Hand-over after my visit to a firm that rents robots by the month to packing and assembly plants. It wants a four-axis SCARA arm for its own tables: two arms that swing level, and a tool that lifts and turns. It would take 300 a year.

**Work.** 20 kg at 820 mm from the shoulder axis, with 490 N of vertical thrust at the tool for short spells. Shoulder ±115° at 300°/s, elbow ±120° at 500°/s, lift 180 mm at 1,100 mm/s, roll ±300° at 1,300°/s. It must return to a taught point within 0.05 mm.

**Fit.** The tables have four M12 threads on 200 x 160 mm, and a 6 mm dowel midway along each long side, 160 mm apart. The base with its connectors gets 300 x 220 mm. Guard roofs hang 720 mm above the table. Two fitters lift the arm in, so 50 kg at most. Grippers clamp on 25 mm of a 25 mm round shank and need a 15 mm passage through it. They use twelve signal lines and four air tubes, two of 6 mm and two of 4 mm. A separate drive cabinet gives the motors 200 V and 2,300 W.

**Safety and upkeep.** Hirers tear cables and hoses first, so nothing may snag between the arms, and the firm's workshop must change damaged cabling without soldering. Wrong commands drive arms past their range at full speed, empty or with 20 kg; only a part that is quickly replaced should suffer. The load must not sink in a power cut. After an emergency stop, someone must be able to move the tool by hand. After three months in store it must start without homing. The halls are dry, with carton dust.

**Our means.** We mill, turn, weld and assemble. Suppliers do castings, forgings, extrusions, sheet work, mouldings, printed parts, gears, coatings and catalogue drives.

The designer's answer:

The payload sets the scale. 20 kg at 0.82 m is 13.4 kg m² about the shoulder; with the arms I estimate 22. The 490 N thrust at full reach tilts the shoulder bearing with 490 x 0.82 = 402 N m, and when the tool pulls upward, the arms' weight adds about 150 by estimate. Along the shaft, 20 kg plus 1 kg of shaft and collars weighs 206 N, which leaves about 280 N to accelerate it.

First choice: what lifts? A column that raises both arms would move some 50 kg. At 13 m/s² that takes 50 x (9.8 + 13) = 1,140 N, against 490 N if only the tool shaft moves. So the shaft lifts, at the outer end.

**Two swinging joints without slack**

A planetary reducer with 1 arcminute of play moves the tool by 820 x 0.00029 = 0.24 mm, far over 0.05. I take strain wave gears of size 32 with crossed roller bearings, which also carry the arms and are good for 580 N m of tilt. Each has a 750 W motor of frame 80. The shoulder gear is 80:1 with its output on the circular spline, so the motor turns 81 times per turn: 350°/s needs 4,725 rpm of its 6,000. The elbow at 50:1 gives 560°/s at 4,760 rpm. The shoulder's 390 N m peak on 22 kg m² is 18 rad/s², or 0.35 s to full speed. Neither axis needs a brake, since both stand vertical.

I could put the elbow motor in the base and drive it by belt. That motor weighs 2.45 kg at 0.38 m, which is 0.35 kg m², under 2% of the total. The gain isn't worth a long elastic belt in the space that the cables need. It hangs directly over the elbow.

The inner arm is a 6063 box extrusion, 116 x 58 mm, with 8 mm flanges and 6 mm webs. Its second moment is 1.24 million mm⁴; a solid bar of the same area and width would be 20 mm thick and fifteen times softer. 20 kg bends it by 0.35 mm at the tool, before I allow for the pockets in its ends. There, an aluminium block fills the box, so that eight M8 screws clamp both walls to the hub without crushing them.

**Where the cables cross**

A hose loop from base to outer arm is the usual way, and it is what hirers tear. A hollow gear would let the trunk through, but its motor must then stand beside it and drive it through one more belt, at both joints. So each joint gets a rigid hollow bridge on the side away from its drive: over the shoulder, and under the elbow. The trunk drops along the shoulder axis into the inner arm, leaves along the elbow axis, crosses the lower bridge and climbs a lined riser. It has 365 mm of free length at the shoulder and 430 mm at the elbow to twist and flex in.

The bridges limit the folding. At 137° the outer arm's flank passes 179 mm from the shoulder axis, and the upper bridge's rear corner reaches 170, so 9 mm remain.

The arms are 380 and 440 mm. The outer one needs its length: the belt stages put the roll motor's near face 161 mm from the elbow, and the trunk with its clip reaches 144. With equal arms of 410 the motor would stand on the trunk.

**Lift and roll on one shaft**

One hollow 25 mm ball screw spline with 25 mm lead runs through two rotary nuts. The lift motor, 400 W, drives the screw nut 2:1. 1,250 mm/s is 3,000 rpm at the nut and 6,000 at the motor. 490 N needs 490 x 0.025 / 2π / 2 = 0.97 N m before losses, of 1.27 rated. The roll motor is the same and drives the spline nut through two belts, 3.6 x 3 = 10.8:1, so 1,500°/s takes 2,700 rpm. When the tool rolls, the screw nut must turn with it or the shaft climbs. In the bad direction this leaves 1,146 mm/s of lift at full roll speed.

Both wrist motors have brakes. The lift brake holds 1.5 x 2 x 2π / 0.025 = 750 N. The load would still screw the shaft round through the locked nut, with 0.8 N m, so the roll is braked too. A button in the turret releases both from a 24 V line that stays live after an emergency stop and, from a battery in the cabinet, in a power cut.

**Running past the end**

A screw behind the shoulder axis carries a urethane ring, which a steel block under the arm meets at 132.6°. The screw's head is solid at 137.8°. That gives 88 mm x 5.2° = 8 mm of cushion. I estimate 168 J in the empty arm and 419 J with 20 kg, so 21 and 52 kN on average and more at the peak. The elbow meets a urethane pad at 137.3° and a milled flank at 138.3°, 3 mm before the upper bridge.

**Making 300 a year**

Base, outer arm and both bridges are hollow, with bosses and ribs inside: sand castings in A356 with a core and drafted walls, milled only at seats. Hubs and stop block are C45. Nut housing, plates and pulleys are 6061, turned or milled, and the teeth come from ready pulley bar. Brackets are 2 mm steel, laser cut and bent. The cover is moulded ABS, 3 mm thick; formed sheet would thin in the turret's sunk top, where the tool connections sit.

The shoulder drive is built on the bench and lowered into the base; its motor later comes out through the sole. Then come the inner arm, the outer arm with its elbow drive, bridges, nuts, belts and shaft. The harness has plugs, lugs and push-in fittings at its ends. Behind the rear panel, four lithium cells keep the encoders' turn counts.

**Check against the brief**

- 20 kg at 820 mm: met, 161 plus about 150 of 580 N m at the shoulder bearing. 490 N while the arms stand still: met pressing down, with at most 402 N m; not shown pulling up, since about 550 of 580 N m is partly estimated and has to be reworked from weighed parts before release. Together with a fast swing, to be tested.
- Ranges ±132°, ±137°, 200 mm, ±360°: met, at shoulder and elbow with little to spare once the crush blocks named under overrun are on, but at the bottom the shank ends 8 mm below the table's top, so a gripper gets the full stroke only beyond the table's edge or with the base on a plinth, which takes height under the roof; the firm has to say which it can use. Speeds: met by motor speed, the lift also at full roll; 500°/s turns the elbow gear's input at 4,250 rpm, of the 4,800 usual for its size with grease.
- 0.05 mm: to be tested, as is the stiffness of the outer arm.
- Table pattern: met, with 16 mm holes; both dowel holes are round, so one must become a slot before release, unless the firm can give a close tolerance for the table's spacing. Base 257 x 192 mm over its fittings: met without plugs. With them it isn't shown: 59 mm remain behind the panel for plugs and cable bends, whose lengths have to be worked out. Height 646 mm to the rim of the shaft's guard: met by the arm, missed with the tool hoses until their loop above it is worked out.
- Mass: about 40 kg by estimate, to be weighed.
- Shank 30 mm long with an 18 mm bore; fifteen signal lines and four air tubes: met.
- 2 x 750 + 2 x 400 = 2,300 W at 200 V: met as rated output, without losses. The shoulder alone peaks at 390 N m x 6.11 rad/s = 2,380 W, so the cabinet's short-time power has to be asked, or the drivers must cap the peaks.
- No loose cable between the arms, and a harness changed without solder: met; the short leads that are soldered to sockets and button are changed together with them. Its twisting life is to be tested.
- Overrun: missed. With 20 kg, the shoulder stop's dowel holes yield and a dowel may shear, and stop and gear need inspection. At the elbow the payload alone brings ½ x 20 x 4.3² = 185 J to a pad 1.5 mm proud; keel and arm would dent, and the bridge may be hit. An empty arm would mark them too, since the pad, 32 x 12 mm at some 10 MPa over 1.5 mm, takes 6 J at most. Both joints need screwed-on crush blocks that start just past ±115° and ±120° and take the whole blow before metal meets; their length and force have to be worked out, and the spare range goes. Full-speed overruns onto them, empty and with 20 kg, are to be tested. The lift brings ½ x 21 x 1.25² = 16 J, plus its motor's share, to urethane washers; their force on the collars has to be worked out. The roll has no stop and could wind up the tool hoses, so it needs one, or a safe limit in the drivers.
- Load held in a power cut: met. Hand release after a stop: the button frees the brakes of lift and roll, but the load sinks unless someone supports it; pushing the tool against motors that the drivers have shorted, and the arms against their gears, is to be tested. Fed from the mains alone, the button would do nothing with the cabinet dead. So the cabinet has a battery for that 24 V line and a relay that shorts the unpowered motors of both lift and roll, so that the load only creeps, and only while the button is held; its speed with 20 kg is to be tested.
- Three months in store, and carton dust: to be tested. The gears are sealed, but the shaft's opening in the cover has no bellows; one, or a wiper, has to be designed in.

Two more points stay open. The lower bridge hangs 29 mm below the raised tool, over its lid screws, so fixtures under the elbow's sweep must stay below about 160 mm; whether the firm's do is still to be asked. And a guard that ended in the turret would keep fingers from the belts, but not from under the descending upper collar. So the shaft's guard, turned from 6061 tube, stands 134 mm above the turret's sunk floor and surrounds the collar's whole travel with a gap of 4.5 mm. It is glued into the cover; whether that holds against a push at the rim is to be tested. Tool hoses have to loop over this rim, and since the guard roof leaves 720 - 646 = 74 mm above it, their slack from the 200 mm stroke must be led out sideways. The size of that loop and a holder for it have to be worked out.

The model that follows has neither the crush blocks nor the hose holder yet. Both hold up its release: the blocks keep a wrong command from wrecking the arm, and the holder keeps the hoses off the roof. The model also still lacks the dowel slot, the roll's stop and the shaft's bellows or wiper named in the check.

design.py (build123d, millimetres) builds the pieces and their assembly, and ends with product, the parts list, where each made piece names the folder of its shop programs. Its other words: bodies: what moves as one, the first standing still; joins: how the copies of a body hold; joints: a tree, each at 0 in the pose drawn; stops: copies that meet at the end of a range; couples: gears, screws, belts and cables; order: each copy with the way it comes from, and how far; show: about six seconds of the product at work; stands: false if it is held, hung or bolted down; mounted: what a wall, door or bench holds; carries: the load of its use; yearly: how many are made in a year; spec: the ratings, loads, sizes and flows of such a product; drives: what moves each axis; tools: tool points with their payload; unit: two parts of one bought reducer or screw; harnesses: wires and cables with their ends, holds and runs, cut to length; tolerances: datums, sizes and fits that matter, by piece. Part 1 of 4:

FILE: design.py
"""Four-axis SCARA arm for 20 kg at 820 mm, its harness led through two rigid bridges."""
import functools
import math
from types import SimpleNamespace as Sizes

from build123d import *


def polar(r, angle, x=0, y=0):
    return x + r * math.cos(math.radians(angle)), y + r * math.sin(math.radians(angle))


def ring(circle, count, start=0, x=0):
    return [polar(circle / 2, start + 360 * k / count, x) for k in range(count)]


def pairs(*spots):
    return [(x, side * y) for x, y in spots for side in (1, -1)]


def lean(height, angle):
    return height * math.tan(math.radians(angle))


# Axes
INNER_LENGTH, OUTER_LENGTH = 380, 440
J1_RANGE, J2_RANGE, STROKE, J4_RANGE = 132, 137, 200, 360  # from 139 the outer arm can meet the shoulder bridge
OVERRUN = 3  # from each end of the stroke to its stop

# ISO metric coarse threads, and ISO 273 clearance holes
PITCH = {3: 0.5, 4: 0.7, 5: 0.8, 6: 1.0, 8: 1.25, 16: 2.0}
TAP_DRILL = {3: 2.5, 4: 3.3, 5: 4.2, 6: 5.0, 8: 6.8, 16: 14.0}
CLEAR = {3: 3.4, 4: 4.5, 5: 5.5, 6: 6.6, 8: 9.0}
CLINCH_HOLE = {3: 4.2, 4: 5.4}
LEAD_IN, PILOT_PLAY, SPOT_FACE = 0.5, 0.04, 12
LID_T, SHEET_T, BEND_R = 1.5, 2, 2
EDGE_BREAK = 0.3  # on the cut edges of castings and inner arm that a hand meets

# Base: origin on J1, at the floor
FOOT_L, FOOT_W, FOOT_H, FOOT_X, FOOT_R = 238, 192, 18, -44, 13
FOOT_HOLE, FOOT_PITCH_X, FOOT_PITCH_Y = 16, 200, 160
FOOT_HOLES = pairs((FOOT_X - FOOT_PITCH_X / 2, FOOT_PITCH_Y / 2), (FOOT_X + FOOT_PITCH_X / 2, FOOT_PITCH_Y / 2))
FOOT_DOWELS, DOWEL_D, DOWEL_L = pairs((FOOT_X, FOOT_PITCH_Y / 2)), 6, 14
SLOT_ROOM = (1, 0.02)  # along and across the slot for the second dowel of a pair
SPOT_Z, SPOT_R = 15, 14
RELIEF_W, RELIEF_H = 104, 2
BARREL_R, BOX_HALF, BACK, BASE_TOP = 75, 61, -163, 190
PANEL_SINK, PANEL_SLOPE, PANEL_Z, PANEL_RUN, PANEL_R = 3, 9, (42, 167), 62, 22
POST_HALF, POST_TIP, POST_TOP, POST_R = 49, -98, 262, 15
POST_BORE, POST_X = 35, -138
POST_SCREWS, POST_DOWELS = [*pairs((-148, 30)), (-112.5, 0)], pairs((-131, 23.5))
BASE_WALL, BASE_FLOOR, BARREL_CEILING, BOX_CEILING, POST_CEILING = 9, 12, 144, 180, 238
WINDOW_W, WINDOW_H, WINDOW_Z, WINDOW_R = 84, 138, 101, 9
SOLE_HOLE, SOLE_RECESS, SOLE_DEPTH, SOLE_SCREWS = 122, 140, 4, ring(131, 4, 45)  # the J1 motor comes out here
CAST_DRAFT, POCKET_DRAFT = 1, 2  # the flat faces of base and bridges lean by this

# Connector panel: x across, y up from the window's middle, z into the base
BACK_W, BACK_H = 110, 156
BACK_SCREWS = [(side * 48, y) for side in (1, -1) for y in (-66, 0, 66)]
POWER_AT, SIGNAL_AT, SOCKET_HOLE, SOCKET_PITCH, SOCKET_FLANGE = (-20, 42), (20, 42), 25, 24.6, 1.6  # MIL-DTL-26482, shell 16
SOCKET_BARREL = 24.1  # behind the flange; before it, the plug's coupling ring leaves 2.2 for screw heads
USER_AT, EARTH_AT, BASE_EARTH, EARTH_POCKET = (14, 15), (-28, 15), (-48, -22), (12, 4.5)
EARTH_SCREW_L, EARTH_WASHER, RING_LUG_T = 8, (9, 1), 0.8  # conical spring washer DIN 6908, on a ring lug DIN 46237
TIE_AT, TIE_POST = (POWER_AT[0], 22), (7, 30)
AIR_AT = [(x, -3) for x in (-27, -9, 9, 27)]
AIR_TUBES, UNION_HOLE = (6, 6, 4, 4), 12.2
DSUB_CUT, DSUB_SHELL, DSUB_NOSE, DSUB_PITCH = (29, 11.4), (27.5, 10.7), (25.4, 7.9), 33.3  # D-sub shell A, IEC 60807-3
TRAY_Z, TRAY_END, TRAY_W, TRAY_FOOT, TRAY_SCREWS = 58, -86, 76, 34, [(-24, -58), (24, -58)]
BOARD_L, BOARD_W, BOARD_T, BOARD_HOLES, STANDOFF_H = 52, 70, 1.6, pairs((-22, 31), (22, 31)), 8
BACKUP_X, HOLDER_SCREWS, CELL_PITCH = -117, [(-18, 0), (18, 0)], 15

# Inner arm: origin on J1, at its underside
ARM_Z, ARM_W, ARM_H, ARM_R, ARM_OVER = 218, 116, 58, 3, 56.5
ARM_FLANGE, ARM_WEB = 8, 6
CAP_SCREWS = pairs((-53, 24), (53, 24))
HUB_BOLTS, HUB_DOWEL, HUB_PILOT = pairs(*[polar(44, a) for a in range(45, 136, 30)]), (-28, 0), 36  # a row along each web
HUB_SEAT, SEAT_DEPTH, CLAMP_RING, WELL_BORE = 106, 0.5, (102, 70.5), 106
BED_Z, BED_W, BED_END, ARBOR_SLOT = ARM_FLANGE - 0.5, 100, 20, 22  # both walls are faced inside for each block
BLOCK_L, BLOCK_W, BLOCK_H, BLOCK_R, BLOCK_BORE, BLOCK_GATE = 86, 99, ARM_H - 2 * BED_Z - PILOT_PLAY, 20, 70, 46
BLOCK_LEAD_IN, BLOCK_DOWELS = 1, pairs((0, 43))
SLEEVE_SEAT, SLEEVE_PLAY, SLEEVE_NECK, SLEEVE_BORE, SLEEVE_H = 74, 0.2, 70, 63, 11
GUIDE_SCREWS = pairs((79, 15), (319, 15))
GUIDE_W, GUIDE_X, GUIDE_DROP, GUIDE_CLIP, GUIDE_EARTH = 56, (70, 110, 302, 328), 5, (250, 17), (230, 20)
ACCESS_X, ACCESS_HOLE, ACCESS_LID, ACCESS_DEPTH, ACCESS_SCREWS = 240, (62, 52), (84, 58), 3.2, [(-36, 0), (36, 0)]

# J1's end stop: the stop block meets a urethane ring at 132.6 degrees, and the M16 screw in it, of class 12.9, at 137.8
STOP_SCREW, STOP_HEAD, STOP_THREAD, BUFFER_D, BUFFER_PLAY = 16, 24, 28, 40, 2
J1_STOP, J1_STOP_Z, STOP_BOSS = (-88, 0), 201, (31, 40, 13)
STOP_X, STOP_T, STOP_W, STOP_H = 79, 22, 60, 17
WING_W, WING_H, WING_BEVEL = ARM_W, 12, 13  # the wings reach one buffer behind the hub, so the base's two spare holes stay empty
STOP_SCREWS, STOP_GRIP, STOP_COUNTERBORE, STOP_DOWELS, STOP_DOWEL = pairs((0, 7), (0, 21)), 8, 11, pairs((0, 38)), (10, 20)
STOP_DOWEL_ZONE = 0.02  # both dowels take the blow, so neither has a slot: their holes are bored to this position

# J2's end stop: the inner arm's side meets a urethane pad at 137.3 degrees, and then lies flat on a flank of the outer arm's keel
J2_SOLID, KEEL_FLANK, KEEL_END, KEEL_R = 138.3, 136, (168, 15), 6  # 3 mm short of the shoulder bridge
PAD_AT, PAD_L, PAD_W, PAD_PROUD, PAD_TIGHT = 102, 32, 14, 1.5, 0.2

# Shoulder bridge: origin on J1, at the floor
HEAD_R, HEAD_Z, HEAD_TOP = 65, 278, 333
BRIDGE_WALL, BRIDGE_FLOOR, LID_INSET = 5, 6, 2.5
SHOULDER_LID_SCREWS = pairs((-156, 41), (-70, 47), polar(HEAD_R - 7, 61))
LAMP_AT, LAMP_D, LAMP_COLLAR, LAMP_HOLE = (-136, -19), 30, 11, 16.2
SHOULDER_CLIP, PLATE_CLIP, CLIP_BOSS, CLIP_POST = (-98, 17), (0, 52), 6, (7, 10)
CLIP_T, CLIP_W, LINED_CLIP = 1, 9, (17, 3)
CLIP_SIZES = [LINED_CLIP, (6, CLIP_T), (14, CLIP_T)]  # bore and band

# Outer arm and all that it carries: origin on J2, at the seam under the cover
SEAM_Z = 328
TAIL_X, TAIL_R, NOSE_R, FLANK_R = -9, 80, 74, 5800
BELLY, NOSE_Z, HULL_DRAFT = -48, -68, 5
HULL_WALL, HULL_FLOOR, LIP_INSET, LIP_H = 7, -42, 3.5, 3
J2_SEAT, J2_BOSS_R, J2_BORE = -24, 79, 120
RAIL_Y, RAIL_W, ROLL_DECK, LIFT_DECK = 67, 13, 12, 45
SILL_X, SILL_Y, SILL_TOP, RIB_T = (30, 404), 61.5, -1, 8
BRACES = [((72, 0), (180, 66), -3), ((196, -68), (318, 68), -16)]  # ribs against twist: from, to, top
NUT_FLOOR, HOUSING_D, HOUSING_BORE, HOUSING_TOP, HOUSING_ROOF, HOUSING_GAP = -51, 124, 102, 58, 14, 90
HOUSING_SCREWS, HOUSING_SEAT = [polar(56.5, a) for a in (-90, 0, 90)], -62
HOUSING_DOWELS, SPLINE_SEAT = pairs(polar(56.5, 116)), -33
HATCH_X, HATCH_L, HATCH_W, HATCH_SCREWS = (193, 321), 38, 146, pairs((12, 69))
HATCH_HOLE = (22, 70)
LUG_ANGLES, LUG_TOP, LUG_SCREW_Z, LUG_SEAT = (160, 200), 16, 9, 3.35
STAND_X, STAND_Z, STAND_TOP, STAND_W, STAND_CLIP_Z, RIB_X = 120, 0, 104, 76, (16, 46), 104
STAND_SCREWS, ARM_EARTH, EARTH_SEAT, JUNCTION_X = pairs((RIB_X, 20)), (RIB_X, 66), SILL_TOP - 2, 84

# Elbow bridge
ELBOW_R, ELBOW_Z, ELBOW_TOP = 69, -162, -112
ELBOW_KINK, ELBOW_TIP, ELBOW_TIP_R, ELBOW_HEEL, ELBOW_HEEL_R = (133, 25.5), 152, 12.5, 111.5, 8.5
RISER_X, RISER_BORE, RISER_SCREWS, RISER_DOWELS, RISER_DOWEL = 135, 30, [(113, 0), (157, 0)], pairs((133, 18.2)), (3, 10)
RISER_SEAT, RISER_TOP, RISER_PAD, RISER_THREAD = -60, -34, 64, 21
LINER_BORE, LINER_FLANGE, LINER_RIM, LINER_L, LINER_FIT, LINER_TIGHT = 25, 33, 3.5, 41, 22, 0.1
LINER_SEATS = (ELBOW_TOP - BRIDGE_FLOOR + 1, RISER_TOP)
ELBOW_LID_SCREWS = [*pairs((0, 62), (92, 33)), (-62, 0), (157, 0)]

# Cover
COVER_WALL, COVER_DRAFT, SHOULDER_R, CROWN_R = 3, 1.5, 17, 340
RIDGE = [(-100, 80), (-70, 122), (-35, 159), (10, 191), (70, 212), (135, 217), (220, 208), (300, 188), (370, 161), (440, 125), (485, 90), (525, 44)]
# x, height of the crease, its depth, and how much further the flank above it leans in
CREASE = [(-90, 66, 2.5, 20), (0, 78, 3, 13), (110, 81, 3, 1), (225, 78, 3, 0), (305, 71, 2.5, 0), (380, 62, 1.8, 3), (445, 52, 1.2, 14), (515, 38, 0.4, 18)]
TURRET_X, TURRET_R, TURRET_TOP, TURRET_BLEND = 320, 35.5, 200, 8
WELL_Z, QUILL_HOLE, GUARD_L, GUARD_BORE, GUARD_FLANGE, TURRET_WINDOW = 184, 58, 98, 54, 63, (311, 377, 41)
WELL_CORNER, WELL_ROOT = COVER_WALL / 2, 1  # radii at the well's floor, and under it, where three walls meet and more would sink
UNION_AT = [(x, y) for y in (11, -11) for x in (344.5, 367.5)]
DSUB_X = 320
BUTTON_X, COVER_SCREWS = 302, pairs((303, 16), (356, 25))
DESK_X, DESK_W, DESK_FOOT_W, DESK_SCREWS = (292, 382, 413), 62, 100, pairs((-35, 42))

# Strain wave gears, size 32: z from the flexspline's diaphragm toward the output
GEAR_RIM, GEAR_RING, GEAR_OUT, FLANGE_D, FLANGE_T, HUB_T = 6, 23, 29, 118, 18, 22 + SEAT_DEPTH
GEAR = Sizes(size=32, outer=142, rim=120, recess=100, cup=81, spline=110, seal=120, o_ring=88, screw=6, screws=ring(132, 16), jacks=ring(132, 2, -11.25),
             out_screw=5, out_screws=ring(100, 12), flange_screws=ring(110, 4, 15) + ring(110, 4, -15))
J1_RATIO, J2_RATIO = 80, 50
HEAD_RELIEF = GEAR.outer + 2  # round the heads of the ring screws
J1_HUB, J2_HUB, HUB_FACE, HUB_SKIRT, HUB_GRIP = 120, 117, 114, 5, 12
MOTOR_THREAD = 11.5
DIAPHRAGM_GAP = 2  # room for the diaphragm to flex over the motor flange
WAVE_HUB, INPUT_SEAL, WAVE_WASHER, WAVE_SCREWS = (30, 11), (42, 7), (37, 3), ring(28, 3, 60)  # the seal runs on the wave generator's ground hub

# Servo motors, frames 80 and 60: z from the flange's face along the shaft
FRAME_80 = Sizes(side=80, length=100, flange=10, pilot=70, screw=6, screws=ring(90, 4, 45), shaft=19, out=35, key=6, key_l=25, key_z=21.5, power_z=-45, encoder_z=-88)
FRAME_60 = Sizes(side=60, length=120, flange=8, pilot=50, screw=5, screws=ring(70, 4, 45), shaft=14, out=30, key=5, key_l=14, key_z=21.5, power_z=-62, encoder_z=-108)
MOTOR_SOCKET, SHAFT_SHOULDER, STATOR_L, ENCODER_L = 7, 4, 78, 22

# Ball screw spline 25 x 25 and its collars
QUILL_D, QUILL_Z, QUILL_L, QUILL_TURN = 25, -136, 451, -45
QUILL_BORE, QUILL_LEAD = 18, 25
COLLAR_D, COLLAR_T, COLLAR_Z, COLLAR_SCREW_R, COLLAR_SEAT, COLLAR_SLIT = 45, 12, 30, 17.5, 6, 1.5
BUMPER_H, NOSE_BUMPER, COLLAR_RECESS = 10, (42, 30), (29.5, 3)
CUP_D, CUP_Z = 51, -93
CUP_BORE, CUP_NECK, CUP_FLANGE, CUP_FLANGE_T, CUP_SEAT, CUP_SCREWS = 48.5, 57, 78, 3, NOSE_Z + 1.5, ring(70, 3)
RETAINER = (28.3, 23.9, 1.2)  # spiral ring in a DIN 471 groove, sunk in the upper collar
SPLINE_NUT = Sizes(body=62, flange=78, flange_t=6, below=16, sleeve=53, tail=51, span=(-43, 28), screw=4, screws=ring(70, 6, 30), pulley_screws=ring(45, 6))
SCREW_NUT = Sizes(body=72, flange=92, flange_t=7, below=18, sleeve=50, tail=50, span=(-33, 32), screw=5, screws=ring(81, 6, 30), pulley_screws=ring(38, 6))
NUT_SCREW, NUT_THREAD_L = 6, 11

# S5M belt drives, ISO 13050
BELT_PITCH, CORD_OFFSET, BELT_BACK, TOOTH_W = 5, 0.48, 1.5, 3.25
GROOVE_DEPTH, GROOVE_FLANK, GROOVE_ROOT, GROOVE_TIP = 1.77, 3.31, 0.25, 0.55
PINION_TEETH, LIFT_TEETH, WHEEL_TEETH, ROLL_TEETH = 20, 40, 72, 60
LIFT_BELT, FIRST_BELT, SECOND_BELT = (525, 15), (500, 15), (450, 20)
PULLEY_L, PULLEY_RIM, GUIDE_D = 17, 9.5, 36
ROLL_Z, ROLL_FACE, ROLL_HUB, ROLL_RELIEF, LIFT_FACE, PULLEY_WEB = -33.5, 22, 64, (81, 12.5), 22.5, 8
IDLER_D, IDLER_BEARING, IDLER_BOSS, IDLER_H, IDLER_LIP, IDLER_KEY = 15, (28, 7), 34, 56, 2, (5, 36)
CIRCLIP_GROOVE, IDLER_TOP = (29.4, 1.3), IDLER_H + 4  # DIN 472, 28 x 1.2
WHEEL_FACE, WHEEL_HOLES, WHEEL_HOLE, SPACER_D, OUTER_SPACER = 20.5, ring(66, 6), 24, 18, (27.8, 25)
WHEEL_LAND, WHEEL_FLARE, WHEEL_RELIEF = 34, 40, 1  # the second belt's upper flange, which keeps its edge off the wheel's holes and teeth
PLATE_T, PLATE_L, PLATE_W, PLATE_END, PLATE_SLOTS, SLOT_TRAVEL = 8, 60, 146, 40, pairs((-11, RAIL_Y), (11, RAIL_Y)), 4
JACK_X, JACK_D, JACK_SEAT = 28, 8, 10
END_WASHER = (19, 3)


def pitch_r(teeth):
    return teeth * BELT_PITCH / (2 * math.pi)


def centres(length, teeth):
    """The distance at which a belt is taut between a pinion and a wheel."""
    free = length - (teeth + PINION_TEETH) * BELT_PITCH / 2
    return (free + math.sqrt(free ** 2 - 8 * pitch_r(teeth - PINION_TEETH) ** 2)) / 4


IDLER_X = OUTER_LENGTH - centres(SECOND_BELT[0], ROLL_TEETH)
ROLL_X = IDLER_X - centres(FIRST_BELT[0], WHEEL_TEETH)
LIFT_X = OUTER_LENGTH - centres(LIFT_BELT[0], LIFT_TEETH)
STATIONS = [(ROLL_X, ROLL_DECK), (LIFT_X, LIFT_DECK), (IDLER_X, ROLL_DECK)]
WHEEL_Z = ROLL_Z + ROLL_FACE
J1_SEAT = BASE_TOP - GEAR_RING
ON_FLOOR = (Align.CENTER, Align.CENTER, Align.MIN)
HANGING = (Align.CENTER, Align.CENTER, Align.MAX)


# ---------------------------------------------------------------- features

def level(z):
    return Plane.XY.offset(z)


def facing_down(z):
    return Plane(origin=(0, 0, z), x_dir=(1, 0, 0), z_dir=(0, 0, -1))


def rod(d, z0, z1, spots=((0, 0),), mode=Mode.ADD):
    with Locations(*[(x, y, min(z0, z1)) for x, y in spots]):
        Cylinder(d / 2, abs(z1 - z0), align=ON_FLOOR, mode=mode)


def bore(d, z0, z1, spots=((0, 0),)):
    rod(d, z0, z1, spots, Mode.SUBTRACT)


def drill_depth(size, depth):
    return depth + 2.5 * PITCH[size]


def tapped(size, z, depth, spots):
    """Blind tapped holes from the face at z: downward, or upward for a negative depth."""
    bore(size, z, z - depth, spots)
    bore(TAP_DRILL[size], z, z - math.copysign(drill_depth(size, abs(depth)), depth), spots)


def mouth(d, z, way=1, spots=((0, 0),), size=LEAD_IN):
    """The lead-in of a bore that opens upward (way 1) or downward (way -1) at z."""
    with Locations(*[(x, y, z - way * size / 2) for x, y in spots]):
        Cone(*(d / 2, d / 2 + size)[::way], size, mode=Mode.SUBTRACT)


def turned(corners, mode=Mode.ADD):
    """A revolved section of corners (radius, z). A third number rounds the corner, or chamfers it if negative."""
    with BuildSketch(Plane.XZ, mode=Mode.PRIVATE) as section:
        with BuildLine():
            Polyline(*[corner[:2] for corner in corners], close=True)
        make_face()
        for r, z, size in (corner for corner in corners if len(corner) > 2):
            (fillet if size > 0 else chamfer)(section.vertices().sort_by_distance((r, z, 0))[0], abs(size))
    revolve(section.sketch, Axis.Z, mode=mode)


def folded(corners, width):
    """A strip of sheet, bent at the corners (x, z) of its middle line."""
    with BuildSketch(Plane.XZ, mode=Mode.PRIVATE) as section:
        with BuildLine():
            FilletPolyline(*corners, radius=BEND_R + SHEET_T / 2)
        trace(line_width=SHEET_T)
    extrude(section.sketch, width / 2, both=True)


def holes_on(plane, d, spots):
    """Holes through a sheet whose middle lies in the plane."""
    with Locations(plane):
        bore(d, -SHEET_T, SHEET_T, spots)


def drafted(plan, z0, z1, angle, mode=Mode.ADD):
    """A plan that is symmetric about x, narrowing from z0 toward z1."""
    solid = extrude(plan, abs(z1 - z0), dir=(0, 0, 1), taper=angle, mode=Mode.PRIVATE)
    add((level(z0) if z1 > z0 else facing_down(z0)) * solid, mode=mode)


def edges_at(part, z):
    return [e for e in part.edges() if all(abs((e @ t).Z - z) < 1e-3 for t in (0, 0.4, 1))]


def inset(plan, by):
    with BuildSketch(mode=Mode.PRIVATE) as smaller:
        add(plan)
        offset(amount=-by, kind=Kind.INTERSECTION)
    return smaller.sketch


def oblong(x0, x1, width, ys=(0,)):
    with BuildSketch(mode=Mode.PRIVATE) as plan:
        with Locations(*[((x0 + x1) / 2, y) for y in ys]):
            SlotCenterToCenter(x1 - x0, width)
    return plan.sketch


def dowel_slot(dowels, d=DOWEL_D):
    """The first dowel of a pair sits in a round hole, the second in this slot, which points at the first."""
    with BuildSketch(mode=Mode.PRIVATE) as plan, Locations(dowels[1]):
        SlotOverall(d + SLOT_ROOM[0], d + SLOT_ROOM[1], rotation=90)
    return plan.sketch


# ---------------------------------------------------------------- outer shapes

BARREL_SWEEP, HEAD_SWEEP = (8.5, 380), (10, 300)  # angle of the flank, radius of its hollow


def keyhole_plan(r, half, sweep, back=BACK, corner=4):
    """Round in front, with flanks that run in to a narrower box."""
    angle, hollow = sweep
    start = polar(r, 90 + angle)
    rise = hollow * (1 - math.cos(math.radians(angle)))
    knee = (start[0] - (start[1] - half - rise) / lean(1, angle), half + rise)
    level_x = knee[0] - hollow * math.sin(math.radians(angle))
    with BuildSketch(mode=Mode.PRIVATE) as plan:
        with BuildLine():
            add(Rot(0, 0, 180) * Edge.make_circle(r, Plane.XY, 90 - angle, 270 + angle))
            for side in (1, -1):
                Line((start[0], side * start[1]), (knee[0], side * knee[1]))
                RadiusArc((knee[0], side * knee[1]), (level_x, side * half), side * hollow)
            FilletPolyline((level_x, half), (back, half), (back, -half), (level_x, -half), radius=corner)
        make_face()
    return plan.sketch


def post_plan(back=BACK, half=POST_HALF, tip=POST_TIP, r=POST_R):
    """A wedge, so that the inner arm can swing close to it."""
    with BuildSketch(mode=Mode.PRIVATE) as plan:
        Polygon((tip, 0), (tip - half, half), (back, half), (back, -half), (tip - half, -half), align=None)
        fillet(plan.vertices().filter_by(lambda v: v.X > back + 1), r)
        fillet(plan.vertices().filter_by(lambda v: v.X < back + 1), 4)
    return plan.sketch


def sloping(z, y=0, way=1):
    """A face at height z that falls away from the base's parting plane."""
    return Plane((0, y, z), x_dir=(1, 0, 0), z_dir=(0, way * lean(1, CAST_DRAFT), 1))


def stop_boss(stock):
    """The post's toe, which carries J1's stop screw"""
    with BuildPart(mode=Mode.PRIVATE) as boss:
        extrude(level(BOX_CEILING) * oblong(POST_X, J1_STOP[0], STOP_BOSS[0] - 2), POST_TOP - BOX_CEILING)
        split(bisect_by=sloping(J1_STOP_Z - BUFFER_PLAY - 1), keep=Keep.BOTTOM)
        with BuildSketch(level(BOX_CEILING)), Locations(J1_STOP):
            RectangleRounded(*STOP_BOSS)
        extrude(amount=POST_TOP - BOX_CEILING)
        split(bisect_by=sloping(J1_STOP_Z + 1.5) if stock else level(J1_STOP_Z), keep=Keep.BOTTOM)
    return boss.part


def buffer_notch():
    """Room for J1's buffer in the tip of the post"""
    with BuildSketch(Plane.XZ, mode=Mode.PRIVATE) as outline, Locations((J1_STOP[0], J1_STOP_Z + STOP_SCREW / 2)):
        RectangleRounded(BUFFER_D + 2 * BUFFER_PLAY, STOP_SCREW + 2 * BUFFER_PLAY, 3)
    return extrude(outline.sketch, BUFFER_D / 2, taper=-CAST_DRAFT, mode=Mode.PRIVATE)


@functools.cache
def base_body(stock=0):
    """Parted on its plane of symmetry. Stock lies on the sole, the back and the post."""
    low, high = PANEL_Z
    angle, crown = BARREL_SWEEP[0], 1
    with BuildPart(mode=Mode.PRIVATE) as foot:
        with BuildSketch(level(-10)) as plan:
            with Locations((FOOT_X, 0)):
                Trapezoid(FOOT_L + 2 * crown, FOOT_W / 2, 90 - CAST_DRAFT, align=(Align.CENTER, Align.MIN))
            fillet(plan.vertices().group_by(Axis.Y)[-1], FOOT_R)
        extrude(amount=2 * FOOT_H)
        split(bisect_by=sloping(FOOT_H, FOOT_W / 2), keep=Keep.BOTTOM)
        fillet(foot.faces().sort_by(Axis.Z)[-1].edges().filter_by(lambda e: e.center().Y > 1), 1.5)
        mirror(about=Plane.XZ)
    with BuildPart(mode=Mode.PRIVATE) as body:
        extrude(level(-10) * keyhole_plan(BARREL_R, BOX_HALF, BARREL_SWEEP, BACK - 20), BASE_TOP + 20, dir=(0, 0, 1))
        split(bisect_by=sloping(BASE_TOP, BOX_HALF / 2), keep=Keep.BOTTOM)
        fillet(body.faces().sort_by(Axis.Z)[-1].edges(), 2.5)
        extrude(level(BOX_CEILING) * post_plan(BACK - 10), POST_TOP + stock - BOX_CEILING, dir=(0, 0, 1))
        fillet(body.edges(Select.NEW), 7)
        with BuildSketch(Plane.XZ.rotated((0, 0, -angle))):
            Polygon((BARREL_R + 1, low - 3), (BARREL_R + 1, high + 3), (BARREL_R - PANEL_SINK, high - PANEL_SLOPE), (BARREL_R - PANEL_SINK, low + PANEL_SLOPE), align=None)
        revolve(axis=Axis.Z, revolution_arc=90 + 2 * angle, mode=Mode.SUBTRACT)
        for r, less in ((BARREL_R + 1, -3), (BARREL_R - PANEL_SINK, PANEL_SLOPE)):
            with BuildSketch(Plane((*polar(r, 90 + angle), (low + high) / 2), x_dir=polar(1, 180 + angle), z_dir=polar(1, 90 + angle))) as end:
                Rectangle(PANEL_RUN - less, high - low - 2 * less, align=(Align.MIN, Align.CENTER))
                fillet(end.vertices().group_by(Axis.X)[-1], PANEL_R - less)
        loft(ruled=True, mode=Mode.SUBTRACT)
        mirror(buffer_notch(), Plane.XZ, mode=Mode.SUBTRACT)
        add(stop_boss(stock))
        split(bisect_by=Plane.XZ, keep=Keep.BOTTOM)
        mirror(about=Plane.XZ)
        Box(4 * FOOT_L, FOOT_W - 2 * FOOT_R, 2 * FOOT_H)
        fillet([e for e in edges_at(body, FOOT_H) if abs((e @ 0).X) < FOOT_L], 5)
        add(foot.part)
        with BuildSketch(sloping(SPOT_Z, FOOT_W / 2).shift_origin(Axis.Z)):
            for x, turn in zip(sorted({x for x, y in FOOT_HOLES}), (92, -2)):
                with Locations(Location((x, FOOT_PITCH_Y / 2), turn)), Locations((SPOT_R, SPOT_R)):
                    RectangleRounded(4 * SPOT_R - 1, 4 * SPOT_R - 1, SPOT_R - 0.5)
        corners = extrude(amount=6, mode=Mode.SUBTRACT)
        mirror(corners, Plane.XZ, mode=Mode.SUBTRACT)
        for side in (1, -1):
            split(bisect_by=Plane((FOOT_X + FOOT_L / 2 + crown, 0, 0), z_dir=polar(1, 180 + side * CAST_DRAFT)))
            split(bisect_by=Plane((BACK - stock, 0, 0), z_dir=polar(1, side * CAST_DRAFT * bool(stock))))
            split(bisect_by=sloping(-stock, side * BOX_HALF, -side * bool(stock)))
            if stock:
                split(bisect_by=sloping(POST_TOP + stock - 0.1, 0, side), keep=Keep.BOTTOM)
    return body.part


def shoulder_plan(less=0):
    return keyhole_plan(HEAD_R - less, POST_HALF + 1 - less, (HEAD_SWEEP[0], HEAD_SWEEP[1] + less), BACK - 1 + less, max(7 - less, 1))


@functools.cache
def shoulder_body(stock=0):
    with BuildPart(mode=Mode.PRIVATE) as swing:
        with BuildSketch(level(POST_TOP - 10)):
            Circle(-2 * BACK)
            add(post_plan(BACK - 40, POST_HALF + 30), mode=Mode.SUBTRACT)
        extrude(amount=HEAD_Z - POST_TOP + 10)
        draft([f for f in swing.faces() if abs(f.normal_at().Z) < 0.1 and f.area < 9000], level(POST_TOP), CAST_DRAFT)
        fillet([e for e in edges_at(swing, HEAD_Z) if e.length < 300], 6)
    with BuildPart(mode=Mode.PRIVATE) as body:
        drafted(shoulder_plan(-lean(stock, CAST_DRAFT)), HEAD_TOP + stock, POST_TOP - stock, CAST_DRAFT)
        add(swing.part, mode=Mode.SUBTRACT)
        fillet([e for e in body.edges(Select.NEW) if e.center().Z > POST_TOP + 1], 4)
    return body.part


def tangent_point(centre_x, r, spot, side):
    """Where a line from the spot touches a circle on the x axis."""
    dx, dy = spot[0] - centre_x, spot[1]
    return polar(r, math.degrees(math.atan2(dy, dx) + side * math.acos(r / math.hypot(dx, dy))), centre_x)


def drop_plan(x, r):
    """A circle at x, drawn out over the kink to the elbow bridge's tip."""
    (ax, ay), (kx, ky), (bx, by) = tangent_point(x, r, ELBOW_KINK, 1), ELBOW_KINK, tangent_point(ELBOW_TIP, ELBOW_TIP_R, ELBOW_KINK, -1)
    with BuildSketch(mode=Mode.PRIVATE) as plan:
        with BuildLine():
            ThreePointArc((ax, ay), (x - r, 0), (ax, -ay))
            FilletPolyline((ax, -ay), (kx, -ky), (bx, -by), radius=10)
            ThreePointArc((bx, -by), (ELBOW_TIP + ELBOW_TIP_R, 0), (bx, by))
            FilletPolyline((bx, by), (kx, ky), (ax, ay), radius=10)
        make_face()
    return plan.sketch


def elbow_plan(less):
    return inset(drop_plan(0, ELBOW_R), less)


@functools.cache
def elbow_body(stock=0):
    with BuildPart(mode=Mode.PRIVATE) as body:
        drafted(drop_plan(0, ELBOW_R), ELBOW_Z, RISER_SEAT + stock, CAST_DRAFT)
        with BuildPart(mode=Mode.INTERSECT) as post:
            rod(4 * ELBOW_TIP, ELBOW_Z, ELBOW_TOP)
            drafted(inset(drop_plan(ELBOW_HEEL, ELBOW_HEEL_R - 0.5), -0.5), ELBOW_TOP, RISER_SEAT + stock, CAST_DRAFT)
            fillet([e for e in edges_at(post, ELBOW_TOP) if e.length < ELBOW_TIP], 2.5)
        fillet([e for e in body.edges(Select.NEW) if ELBOW_Z + 1 < e.center().Z < RISER_SEAT - 1], 2)
    return body.part


def flank_centre():
    """Centre of the long arc that touches both the tail's and the nose's circle."""
    a, b, span = FLANK_R - TAIL_R, FLANK_R - NOSE_R, OUTER_LENGTH - TAIL_X
    along = (a * a - b * b + span * span) / (2 * span)
    return TAIL_X + along, -math.sqrt(a * a - along * along)


def hull_plan(less=0):
    cx, cy = flank_centre()
    ways = [math.degrees(math.atan2(-cy, x - cx)) for x in (TAIL_X, OUTER_LENGTH)]
    (ax, ay), (bx, by) = (polar(FLANK_R - less, way, cx, cy) for way in ways)
    with BuildSketch(mode=Mode.PRIVATE) as plan:
        with BuildLine():
            ThreePointArc((ax, ay), (TAIL_X - TAIL_R + less, 0), (ax, -ay))
            RadiusArc((ax, -ay), (bx, -by), less - FLANK_R)
            ThreePointArc((bx, -by), (OUTER_LENGTH + NOSE_R - less, 0), (bx, by))
            RadiusArc((bx, by), (ax, ay), less - FLANK_R)
        make_face()
    return plan.sketch


@functools.cache
def hull_body():
    """The outer arm's outside: a shallow boat with a deeper, round nose."""
    chin, cheek = 66, 78
    with BuildPart(mode=Mode.PRIVATE) as body:
        drafted(hull_plan(), 0, NOSE_Z - 5, HULL_DRAFT)
        with BuildSketch(Plane.XZ.shift_origin((OUTER_LENGTH, 0, 0))) as under:
            Polygon((0, NOSE_Z - 10), (600, NOSE_Z - 10), (600, BELLY), (cheek, BELLY), (chin, NOSE_Z), (0, NOSE_Z), align=None)
            fillet(under.vertices().filter_by(lambda v: v.X == cheek), 20)
            fillet(under.vertices().filter_by(lambda v: v.X == chin), 3)
        revolve(axis=Axis((OUTER_LENGTH, 0, 0), (0, 0, 1)), mode=Mode.SUBTRACT)
        fillet(body.edges(Select.NEW), 2.5)
    return body.part


def between(rows, x, column):
    """A smooth curve through the rows of a table, read at x."""
    k = min(max(sum(row[0] <= x for row in rows) - 1, 0), len(rows) - 2)
    slope = lambda i: (rows[min(i + 1, len(rows) - 1)][column] - rows[max(i - 1, 0)][column]) / (rows[min(i + 1, len(rows) - 1)][0] - rows[max(i - 1, 0)][0])
    h = rows[k + 1][0] - rows[k][0]
    t = (x - rows[k][0]) / h
    return (1 - t) ** 2 * ((1 + 2 * t) * rows[k][column] + t * h * slope(k)) + t * t * ((3 - 2 * t) * rows[k + 1][column] + (t - 1) * h * slope(k + 1))


@functools.cache
def cover_body(wall=0):
    """The cover's outside, or with a wall the room in it: creased flanks, an arched roof and the turret."""
    rim = hull_plan().wire()
    nose = rim.param_at_point((OUTER_LENGTH + NOSE_R, 0, 0))
    stations = [(rim @ t, (rim % t).cross(Vector(0, 0, 1))) for t in ((nose + 0.5 + k / 72) % 1 for k in range(72))]

    def girth(height, step, tuck=0):
        spots = [p - out * (wall + lean(height(p.X), COVER_DRAFT) + step * between(CREASE, p.X, 2) + tuck * between(CREASE, p.X, 3)) + Vector(0, 0, height(p.X)) for p, out in stations]
        return Wire([Edge.make_spline(spots, periodic=True, parameters=list(range(len(spots) + 1)))])

    crease = lambda x: between(CREASE, x, 1)
    ledge = lambda x: crease(x) + 3 + 3.5 * between(CREASE, x, 2)
    eaves = lambda x: between(RIDGE, x, 1) + 35
    girths = [girth(lambda x: 0, 0), girth(crease, 0), girth(ledge, 1), girth(lambda x: (ledge(x) + eaves(x)) / 2, 1, 0.25), girth(eaves, 1, 1), girth(lambda x: 270, 1, 1)]
    bands = [Shell.make_loft(girths[:3], ruled=True), Shell.make_loft(girths[2:5]), Shell.make_loft(girths[4:], ruled=True)]
    flanks = Solid(Shell([*(face for band in bands for face in band.faces()), Face(girths[0]), Face(girths[-1])]))
    ridge = Edge.make_spline([Vector(x, 0, z) for x, z in RIDGE])
    spine = [ridge @ (k / 24) - (ridge % (k / 24)).cross(Vector(0, 1, 0)) * wall for k in range(25)]
    roof = Face.make_surface_from_array_of_points([[p + Vector(0, y, -y * y / (2 * CROWN_R)) for y in range(-90, 91, 30)] for p in spine])
    with BuildPart(mode=Mode.PRIVATE) as body:
        add(flanks)
        add(Solid.extrude(roof, (0, 0, 250)), mode=Mode.SUBTRACT)
        fillet(body.edges(Select.NEW), SHOULDER_R - wall)
        root = 80
        turret = [level(z) * oblong(TURRET_X, OUTER_LENGTH, 2 * (TURRET_R - wall + lean(TURRET_TOP - z, 1))) for z in (root, TURRET_TOP + 15)]
        loft(turret, ruled=True)
        fillet(body.edges(Select.NEW), TURRET_BLEND + wall)
        if not wall:
            extrude(level(TURRET_TOP) * oblong(TURRET_X, OUTER_LENGTH, 2 * (TURRET_R + TURRET_BLEND)), 20, mode=Mode.SUBTRACT)
    return body.part


# ---------------------------------------------------------------- base

@functools.cache
def base_room():
    """What the sand core leaves hollow: barrel, rear box and post"""
    plan = keyhole_plan(BARREL_R - BASE_WALL, BOX_HALF - BASE_WALL, BARREL_SWEEP, BACK + BASE_WALL, 6)
    with BuildPart(mode=Mode.PRIVATE) as room:
        extrude(level(BASE_FLOOR) * plan, BASE_TOP - BASE_FLOOR, dir=(0, 0, 1))
        fillet(edges_at(room, BASE_FLOOR), 4)
        step = -BARREL_R - 3
        with BuildSketch(Plane.XZ) as ceiling:
            Polygon((BARREL_R, BARREL_CEILING), (BARREL_R, POST_TOP), (BACK, POST_TOP), (BACK, BOX_CEILING), (step, BOX_CEILING), (step, BARREL_CEILING), align=None)
            fillet(ceiling.vertices().filter_by(lambda v: v.X == step), 7)
        extrude(amount=BARREL_R, both=True, mode=Mode.SUBTRACT)
        fillet(room.edges(Select.NEW), 4)
        extrude(level(BARREL_CEILING) * post_plan(BACK + BASE_WALL - 2, POST_HALF - 9, POST_TIP - 10, 8), POST_CEILING - BARREL_CEILING, dir=(0, 0, 1))
        fillet(edges_at(room, POST_CEILING), 3)
        for x, z in ((J1_STOP[0], J1_STOP_Z - STOP_THREAD), (POST_TIP + 1, BOX_CEILING + 1)):  # metal round the stop screw, and behind the buffer's notch
            rod(STOP_BOSS[1], z, POST_CEILING - 10, [(x, 0)], Mode.SUBTRACT)
    return room.part


def window_plan():
    with BuildSketch(mode=Mode.PRIVATE) as plan:
        RectangleRounded(WINDOW_W, WINDOW_H, WINDOW_R)
    return plan.sketch


BACK_FACE = Plane((BACK, 0, WINDOW_Z), x_dir=(0, 1, 0), z_dir=(1, 0, 0))
LIMIT_HOLES = pairs((-92, 33))  # tapped, and left empty


def earth_pocket():
    """Room under the connector panel for the base's earth lug"""
    return oblong(BASE_EARTH[0], 10 - WINDOW_W / 2, EARTH_POCKET[0], [BASE_EARTH[1]])


def make_base():
    with BuildPart() as base:
        add(base_body())
        add(base_room(), mode=Mode.SUBTRACT)
        Box(2 * FOOT_L, RELIEF_W, RELIEF_H, align=ON_FLOOR, mode=Mode.SUBTRACT)
        bore(FOOT_HOLE, 0, FOOT_H, FOOT_HOLES)
        bore(DOWEL_D, 0, FOOT_H + 3, FOOT_DOWELS)
        bore(GEAR.outer, J1_SEAT, BASE_TOP)
        bore(HEAD_RELIEF, BASE_TOP - LEAD_IN, J1_STOP_Z)
        bore(GEAR.rim, BARREL_CEILING - 1, J1_SEAT)
        mouth(GEAR.rim, J1_SEAT)
        tapped(GEAR.screw, J1_SEAT, 14, GEAR.screws)
        bore(5, BOX_CEILING - 1, BASE_TOP + 1, LIMIT_HOLES)
        bore(STOP_SCREW, J1_STOP_Z, J1_STOP_Z - STOP_THREAD, [J1_STOP])
        bore(SOLE_HOLE, 0, BASE_FLOOR + 1)
        bore(SOLE_RECESS, 0, SOLE_DEPTH)
        tapped(3, SOLE_DEPTH, -6, SOLE_SCREWS)
        bore(POST_BORE, POST_CEILING - 4, POST_TOP, [(POST_X, 0)])
        mouth(POST_BORE, POST_TOP, spots=[(POST_X, 0)])
        tapped(6, POST_TOP, 17, POST_SCREWS)
        bore(DOWEL_D, POST_TOP, POST_TOP - DOWEL_L / 2 - 1, POST_DOWELS)
        extrude(BACK_FACE * window_plan(), BASE_WALL + 2, mode=Mode.SUBTRACT)
        extrude(BACK_FACE * earth_pocket(), EARTH_POCKET[1], mode=Mode.SUBTRACT)
        with Locations(BACK_FACE):
            bore(4, 0, BASE_WALL + 3, [*BACK_SCREWS, BASE_EARTH])
    return base.part


def make_sole_lid():
    with BuildPart() as lid:
        rod(SOLE_RECESS - 1, 0, LID_T)
        bore(CLEAR[3], 0, LID_T, SOLE_SCREWS)
    return lid.part


def dsub_screws(x, y):
    return [(x + side * DSUB_PITCH / 2, y) for side in (1, -1)]


def dsub_cutout():
    with BuildSketch(mode=Mode.PRIVATE) as plan:
        RectangleRounded(*DSUB_CUT, 2)
        SlotCenterToCenter(DSUB_PITCH, 3.2)
    return plan.sketch


SOCKET_SCREWS = [(x + dx, y + dy) for x, y in (POWER_AT, SIGNAL_AT) for dx, dy in pairs((-SOCKET_PITCH / 2, SOCKET_PITCH / 2), (SOCKET_PITCH / 2, SOCKET_PITCH / 2))]


def make_connector_panel():
    with BuildPart() as panel:
        with BuildSketch():
            RectangleRounded(BACK_W, BACK_H, 6)
            with Locations(USER_AT):
                add(dsub_cutout(), mode=Mode.SUBTRACT)
        extrude(amount=SHEET_T)
        bore(CLEAR[4], 0, SHEET_T, [*BACK_SCREWS, *TRAY_SCREWS, TIE_AT])
        bore(SOCKET_HOLE, 0, SHEET_T, [POWER_AT, SIGNAL_AT])
        bore(UNION_HOLE, 0, SHEET_T, AIR_AT)
        bore(CLINCH_HOLE[4], 0, SHEET_T, [EARTH_AT])
        bore(CLINCH_HOLE[3], 0, SHEET_T, SOCKET_SCREWS)
    return panel.part


TRAY_LINE = [(TRAY_END, TRAY_Z - SHEET_T / 2), (BACK + SHEET_T / 2, TRAY_Z - SHEET_T / 2), (BACK + SHEET_T / 2, TRAY_FOOT)]


def make_board_tray():
    with BuildPart() as tray:
        folded(TRAY_LINE, TRAY_W)
        holes_on(BACK_FACE.offset(SHEET_T / 2), CLINCH_HOLE[4], TRAY_SCREWS)
        holes_on(Plane((BACKUP_X, 0, TRAY_Z - SHEET_T / 2)), CLINCH_HOLE[3], BOARD_HOLES + HOLDER_SCREWS)
    return tray.part


def bare_board():
    with BuildPart() as board:
        with BuildSketch():
            Rectangle(BOARD_L, BOARD_W)
        extrude(amount=BOARD_T)
        bore(3.2, 0, BOARD_T, BOARD_HOLES)
    return board.part


def make_backup_board():
    return bare_board()


def make_junction_board():
    return bare_board()

# ---------------------------------------------------------------- shoulder and elbow drives

def flange_section():
    """Outside from the gear's end to the motor's, then the bore back again."""
    spigot, pilot, neck, seal, floor = (GEAR.recess - PILOT_PLAY) / 2, FRAME_80.pilot / 2, WAVE_HUB[0] / 2 + 2, INPUT_SEAL[0] / 2, -DIAPHRAGM_GAP - INPUT_SEAL[1]
    return [(spigot, -DIAPHRAGM_GAP, -LEAD_IN), (spigot, -GEAR_RIM), (FLANGE_D / 2, -GEAR_RIM, -LEAD_IN), (FLANGE_D / 2, -FLANGE_T, -LEAD_IN),
            (pilot, -FLANGE_T, -LEAD_IN), (pilot, 4 - FLANGE_T), (neck, 4 - FLANGE_T), (neck, floor), (seal, floor), (seal, -DIAPHRAGM_GAP, -LEAD_IN)]


def make_motor_flange():
    with BuildPart() as flange:
        turned(flange_section())
        bore(CLEAR[4], -FLANGE_T, 0, GEAR.flange_screws)
        tapped(FRAME_80.screw, -FLANGE_T, -MOTOR_THREAD, FRAME_80.screws)
    return flange.part


def hub_section(d):
    """From the arm's pilot, down the outside, to the skirt round the circular spline."""
    pilot, seat, step = (HUB_PILOT - PILOT_PLAY) / 2, HUB_SEAT / 2 - 1, HUB_T - SEAT_DEPTH - 5
    return [(0, HUB_T + 5), (pilot, HUB_T + 5, -1), (pilot, HUB_T), (seat, HUB_T, -LEAD_IN), (seat, HUB_T - 1.5), (HUB_FACE / 2, HUB_T - 1.5, -LEAD_IN), (HUB_FACE / 2, step), (d / 2, step, -1),
            (d / 2, -HUB_SKIRT, -LEAD_IN), (GEAR.spline / 2, -HUB_SKIRT, -LEAD_IN), (GEAR.spline / 2, 0), (0, 0)]


COUNTERBORE = 9.5  # for M5


def hub(d):
    with BuildPart() as part:
        turned(hub_section(d))
        bore(CLEAR[GEAR.out_screw], 0, HUB_T, GEAR.out_screws)
        bore(COUNTERBORE, HUB_GRIP, HUB_T, GEAR.out_screws)
        tapped(8, HUB_T, 14, HUB_BOLTS)
        bore(DOWEL_D, HUB_T, HUB_T - DOWEL_L / 2 - 1, [HUB_DOWEL])
    return part.part


def make_j1_hub():
    return hub(J1_HUB)


def make_j2_hub():
    return hub(J2_HUB)


def bush(outside, inside, length):
    with BuildPart() as part:
        rod(outside, 0, length)
        bore(inside, 0, length)
    return part.part


def make_generator_washer():
    with BuildPart() as washer:
        add(bush(WAVE_WASHER[0], CLEAR[5], WAVE_WASHER[1]))
        bore(CLEAR[3], 0, WAVE_WASHER[1], WAVE_SCREWS)
    return washer.part


# ---------------------------------------------------------------- inner arm

def arm_section():
    """A box extrusion whose corners take the cap screws."""
    with BuildSketch(mode=Mode.PRIVATE) as hollow:
        Rectangle(ARM_W - 2 * ARM_WEB, ARM_H - 2 * ARM_FLANGE)
        fillet(hollow.vertices(), 2)
    with BuildSketch(mode=Mode.PRIVATE) as section:
        RectangleRounded(ARM_W, ARM_H, ARM_R)
        add(hollow.sketch, mode=Mode.SUBTRACT)
    return section.sketch


ARM_SEATS = [Location(), Location((INNER_LENGTH, 0, ARM_H), (0, 180, 0))]  # hub faces, x toward the arm's middle
ARM_ENDS = [seat * Plane((-ARM_OVER, 0, ARM_H / 2), x_dir=(0, 1, 0), z_dir=(-1, 0, 0)).location for seat in ARM_SEATS]


def access_plan(size):
    with BuildSketch(mode=Mode.PRIVATE) as plan:
        with Locations((ACCESS_X, 0)):
            RectangleRounded(*size, 9)
    return plan.sketch


def make_inner_arm():
    with BuildPart() as arm:
        extrude(ARM_ENDS[0] * arm_section(), INNER_LENGTH + 2 * ARM_OVER, dir=(1, 0, 0))
        for seat in ARM_SEATS:  # the block's bed, and under the bridge a slot for the arbor of its cutter
            extrude(seat * Pos(0, 0, BED_Z) * oblong(-2 * ARM_OVER, BED_END, BED_W), ARM_H - 2 * BED_Z, mode=Mode.SUBTRACT)
            extrude(seat * Pos(0, 0, ARM_H) * oblong(-2 * ARM_OVER, 0, ARBOR_SLOT), -ARM_FLANGE, mode=Mode.SUBTRACT)
            extrude(seat * Pos(0, 0, ARM_H) * dowel_slot(BLOCK_DOWELS), -ARM_FLANGE, mode=Mode.SUBTRACT)
        with Locations(*ARM_SEATS):
            bore(HUB_PILOT, 0, ARM_FLANGE)
            bore(HUB_SEAT, 0, SEAT_DEPTH)
            mouth(HUB_PILOT, SEAT_DEPTH, -1)
            bore(CLEAR[8], 0, ARM_H, HUB_BOLTS)
            bore(DOWEL_D, 0, ARM_FLANGE, [HUB_DOWEL])
            bore(DOWEL_D, ARM_H - ARM_FLANGE, ARM_H, BLOCK_DOWELS[:1])
            bore(SLEEVE_SEAT, ARM_H - ARM_FLANGE, ARM_H)
            mouth(SLEEVE_SEAT, ARM_H)
        with Locations((STOP_X, 0)):
            bore(6, 0, ARM_FLANGE, STOP_SCREWS)
            bore(STOP_DOWEL[0], 0, ARM_FLANGE, STOP_DOWELS)
        extrude(access_plan(ACCESS_HOLE), ARM_FLANGE, mode=Mode.SUBTRACT)
        extrude(access_plan(ACCESS_LID), ACCESS_DEPTH, mode=Mode.SUBTRACT)
        with Locations((ACCESS_X, 0)):
            bore(3, 0, ARM_FLANGE, ACCESS_SCREWS)
        with Locations(*[(x, y, ARM_H) for x, y in GUIDE_SCREWS]):
            CounterSinkHole(CLEAR[3] / 2, 3.4, ARM_FLANGE + 1, 90)
        with Locations(*ARM_ENDS):
            tapped(3, 0, 8, CAP_SCREWS)
    return arm.part


def block_plan():
    """A horseshoe round the cable way, open toward the arm's middle."""
    with BuildSketch(mode=Mode.PRIVATE) as plan:
        RectangleRounded(BLOCK_L, BLOCK_W, BLOCK_R)
        Circle(BLOCK_BORE / 2, mode=Mode.SUBTRACT)
        Rectangle(BLOCK_L, BLOCK_GATE, align=(Align.MIN, Align.CENTER), mode=Mode.SUBTRACT)
        fillet(plan.vertices().filter_by(lambda v: math.isclose(abs(v.Y), BLOCK_GATE / 2)), 6)
    return plan.sketch


def make_arm_block():  # slid into its bed with retaining compound and dowelled, so that the bolts clamp both walls to the hub
    with BuildPart() as block:
        extrude(block_plan(), BLOCK_H)
        chamfer(edges_at(block, 0) + edges_at(block, BLOCK_H), BLOCK_LEAD_IN)
        bore(CLEAR[8], 0, BLOCK_H, HUB_BOLTS)
        bore(DOWEL_D, BLOCK_H, BLOCK_H - DOWEL_L / 2 - 1, BLOCK_DOWELS)
    return block.part


def wing_plan():
    with BuildSketch(mode=Mode.PRIVATE) as plan:
        Rectangle(STOP_T, WING_W)
        chamfer(plan.vertices().group_by(Axis.X)[0], WING_BEVEL)
    return plan.sketch


def make_stop_block():
    """z = 0 lies on the arm's underside."""
    with BuildPart() as block:
        extrude(wing_plan(), WING_H)
        Box(STOP_T, STOP_W, STOP_H, align=ON_FLOOR)
        bore(CLEAR[6], 0, STOP_H, STOP_SCREWS)
        bore(STOP_COUNTERBORE, STOP_GRIP, STOP_H, STOP_SCREWS)
        bore(STOP_DOWEL[0], 0, WING_H, STOP_DOWELS)
    return block.part


def make_access_lid():
    with BuildPart() as lid:
        with BuildSketch():
            RectangleRounded(ACCESS_LID[0] - 1, ACCESS_LID[1] - 1, 9)
        extrude(amount=LID_T)
        bore(CLEAR[3], 0, LID_T, ACCESS_SCREWS)
    return lid.part


def make_clamp_ring():  # spreads the arm bolts' load on the aluminium, and keeps the cable sleeve in
    with BuildPart() as plate:
        add(bush(*CLAMP_RING, SHEET_T))
        bore(CLEAR[8], 0, SHEET_T, HUB_BOLTS)
    return plate.part


def make_end_cap():
    with BuildPart() as cap:
        with BuildSketch():
            RectangleRounded(ARM_W, ARM_H, ARM_R)
        extrude(amount=LID_T)
        bore(CLEAR[3], 0, LID_T, CAP_SCREWS)
    return cap.part


SLEEVE_SECTION = [(SLEEVE_NECK / 2, SLEEVE_H, -LEAD_IN), (SLEEVE_NECK / 2, 0), ((SLEEVE_SEAT - SLEEVE_PLAY) / 2, 0),
                  ((SLEEVE_SEAT - SLEEVE_PLAY) / 2, -BED_Z - PILOT_PLAY, -LEAD_IN), (SLEEVE_BORE / 2, -BED_Z - PILOT_PLAY, 4), (SLEEVE_BORE / 2, SLEEVE_H, 2.5)]


def make_cable_sleeve():
    with BuildPart() as sleeve:
        turned(SLEEVE_SECTION)
    return sleeve.part


GUIDE_Z = ARM_H - ARM_FLANGE - SHEET_T / 2
GUIDE_LINE = [(GUIDE_X[0], GUIDE_Z), (GUIDE_X[1], GUIDE_Z), (GUIDE_X[1] + lean(GUIDE_DROP, 70), GUIDE_Z - GUIDE_DROP),
              (GUIDE_X[2] - lean(GUIDE_DROP, 70), GUIDE_Z - GUIDE_DROP), (GUIDE_X[2], GUIDE_Z), (GUIDE_X[3], GUIDE_Z)]


def make_cable_guide():
    with BuildPart() as guide:
        folded(GUIDE_LINE, GUIDE_W)
        holes_on(level(GUIDE_Z), CLINCH_HOLE[3], GUIDE_SCREWS)
        holes_on(level(GUIDE_Z - GUIDE_DROP), CLINCH_HOLE[4], [GUIDE_EARTH, GUIDE_CLIP])
    return guide.part


# ---------------------------------------------------------------- bridges

def bridge_room(plan, lid_screws, clips, rim, floor, stock):
    """The hollow of a bridge, with a boss for each lid screw and each clip post"""
    way, corner = math.copysign(1, rim - floor), 4.5
    with BuildSketch(mode=Mode.PRIVATE) as opening:
        add(plan(BRIDGE_WALL + corner))
        with Locations(*lid_screws):
            Circle(5 + corner, mode=Mode.SUBTRACT)
        offset(amount=corner + lean(stock, CAST_DRAFT * 1.5))
    with BuildPart(mode=Mode.PRIVATE) as room:
        drafted(opening.sketch, rim + way * stock, floor, CAST_DRAFT * 1.5)
        for clip in clips:
            with Locations(Plane((*clip, floor), z_dir=(0, 0, way))):
                Cone(7, 7 - lean(CLIP_BOSS + stock, 5), CLIP_BOSS + stock, align=ON_FLOOR, mode=Mode.SUBTRACT)
        fillet(edges_at(room, floor), 2.5)
    return room.part


def shoulder_room(stock=0):
    return bridge_room(shoulder_plan, SHOULDER_LID_SCREWS, [SHOULDER_CLIP], HEAD_TOP, HEAD_Z + BRIDGE_FLOOR, stock)


def elbow_room(stock=0):
    return bridge_room(elbow_plan, ELBOW_LID_SCREWS, [], ELBOW_Z, ELBOW_TOP - BRIDGE_FLOOR, stock)


POST_SCREW_Z = HEAD_Z + BRIDGE_FLOOR - 2


def make_shoulder_bridge():
    with BuildPart() as bridge:
        add(shoulder_body())
        fillet(edges_at(bridge, HEAD_TOP), 1.5)
        add(shoulder_room(), mode=Mode.SUBTRACT)
        extrude(level(HEAD_TOP) * shoulder_plan(LID_INSET), LID_T, dir=(0, 0, -1), mode=Mode.SUBTRACT)
        bore(WELL_BORE, HEAD_Z, HEAD_Z + 2 * BRIDGE_FLOOR)
        tapped(3, HEAD_TOP - LID_T, 8, SHOULDER_LID_SCREWS)
        tapped(4, HEAD_Z + BRIDGE_FLOOR + CLIP_BOSS, 7.5, [SHOULDER_CLIP])
        bore(POST_BORE, POST_TOP, HEAD_Z + 2 * BRIDGE_FLOOR, [(POST_X, 0)])
        bore(CLEAR[6], POST_TOP, POST_SCREW_Z, POST_SCREWS)
        bore(SPOT_FACE, POST_SCREW_Z, HEAD_TOP, POST_SCREWS)
        bore(DOWEL_D, POST_TOP, HEAD_Z + 2 * BRIDGE_FLOOR, POST_DOWELS[:1])
        extrude(level(POST_TOP) * dowel_slot(POST_DOWELS), DOWEL_L / 2 + 1, mode=Mode.SUBTRACT)
    return bridge.part


def make_elbow_bridge():
    with BuildPart() as bridge:
        add(elbow_body())
        add(elbow_room(), mode=Mode.SUBTRACT)
        bore(WELL_BORE, ELBOW_TOP, ELBOW_TOP - 2 * BRIDGE_FLOOR)
        bore(RISER_DOWEL[0], RISER_SEAT, RISER_SEAT - RISER_DOWEL[1] / 2 - 1, RISER_DOWELS[:1])
        extrude(level(RISER_SEAT) * dowel_slot(RISER_DOWELS, RISER_DOWEL[0]), -RISER_DOWEL[1] / 2 - 1, mode=Mode.SUBTRACT)
        bore(RISER_BORE, ELBOW_TOP - 2 * BRIDGE_FLOOR, 0, [(RISER_X, 0)])
        bore(LINER_FLANGE + 0.5, ELBOW_Z, LINER_SEATS[0], [(RISER_X, 0)])
        tapped(6, RISER_SEAT, RISER_THREAD, RISER_SCREWS)
        tapped(3, ELBOW_Z, -8, ELBOW_LID_SCREWS)
    return bridge.part


LINER_SECTION = [(LINER_FLANGE / 2, LINER_RIM), (LINER_FLANGE / 2, 0), ((RISER_BORE + LINER_TIGHT) / 2, 0), ((RISER_BORE + LINER_TIGHT) / 2, -LINER_FIT),
                 (RISER_BORE / 2 - LINER_TIGHT, -LINER_FIT - 1), (RISER_BORE / 2 - LINER_TIGHT, -LINER_L, -LEAD_IN), (LINER_BORE / 2, -LINER_L, 1.5), (LINER_BORE / 2, LINER_RIM, LINER_RIM)]


def make_riser_liner():  # one from each end lines the whole riser, in which the trunk turns
    with BuildPart() as liner:
        turned(LINER_SECTION)
    return liner.part


def make_shoulder_lid():
    with BuildPart() as lid:
        extrude(shoulder_plan(LID_INSET + 0.3), LID_T, dir=(0, 0, 1))
        bore(CLEAR[3], 0, LID_T, SHOULDER_LID_SCREWS)
        bore(LAMP_HOLE, 0, LID_T, [LAMP_AT])
    return lid.part


def make_elbow_lid():
    with BuildPart() as lid:
        extrude(elbow_plan(LID_INSET), LID_T, dir=(0, 0, 1))
        bore(CLEAR[3], 0, LID_T, ELBOW_LID_SCREWS)
    return lid.part


# ---------------------------------------------------------------- outer arm

LUG_FACES = [Plane((*polar(TAIL_R - LIP_INSET, a, TAIL_X), LUG_SCREW_Z), z_dir=polar(1, a)) for a in LUG_ANGLES]
RAILS = [(ROLL_X - 21, IDLER_X + JACK_X + 8, ROLL_DECK), (LIFT_X - 17, LIFT_X + JACK_X + 7, LIFT_DECK)]  # from, to, top
DECK_SCREWS = [(x + dx, y, z) for x, z in STATIONS for dx, y in PLATE_SLOTS]
JACKS = [(x + JACK_X, side * RAIL_Y, z) for x, z in STATIONS for side in (1, -1)]
CORE_TOP, J2_RELIEF = LIFT_DECK + 10, J2_SEAT + GEAR_RING - LEAD_IN
BELLY_SCREWS = [(x + dx, y) for x in HATCH_X for dx, y in HATCH_SCREWS]


def pad(length, width, radius, x, ys, top, turn=0):
    """Drafted pads that stand on the outer arm's floor, taken out of its hollow."""
    with BuildPart(mode=Mode.PRIVATE) as boss:
        with BuildSketch(mode=Mode.PRIVATE) as root:
            RectangleRounded(length, width, radius)
        Box(length + 10, width + 10, 1, align=HANGING)
        drafted(root.sketch, 0, top - HULL_FLOOR + 0.1, CAST_DRAFT * 1.5)
        fillet([e for e in edges_at(boss, 0) if abs((e @ 0).X) < length / 2 + 1], 2.5)
    with Locations(*[Location((x, y, HULL_FLOOR - 0.1), turn) for y in ys]):
        add(boss.part, mode=Mode.SUBTRACT)
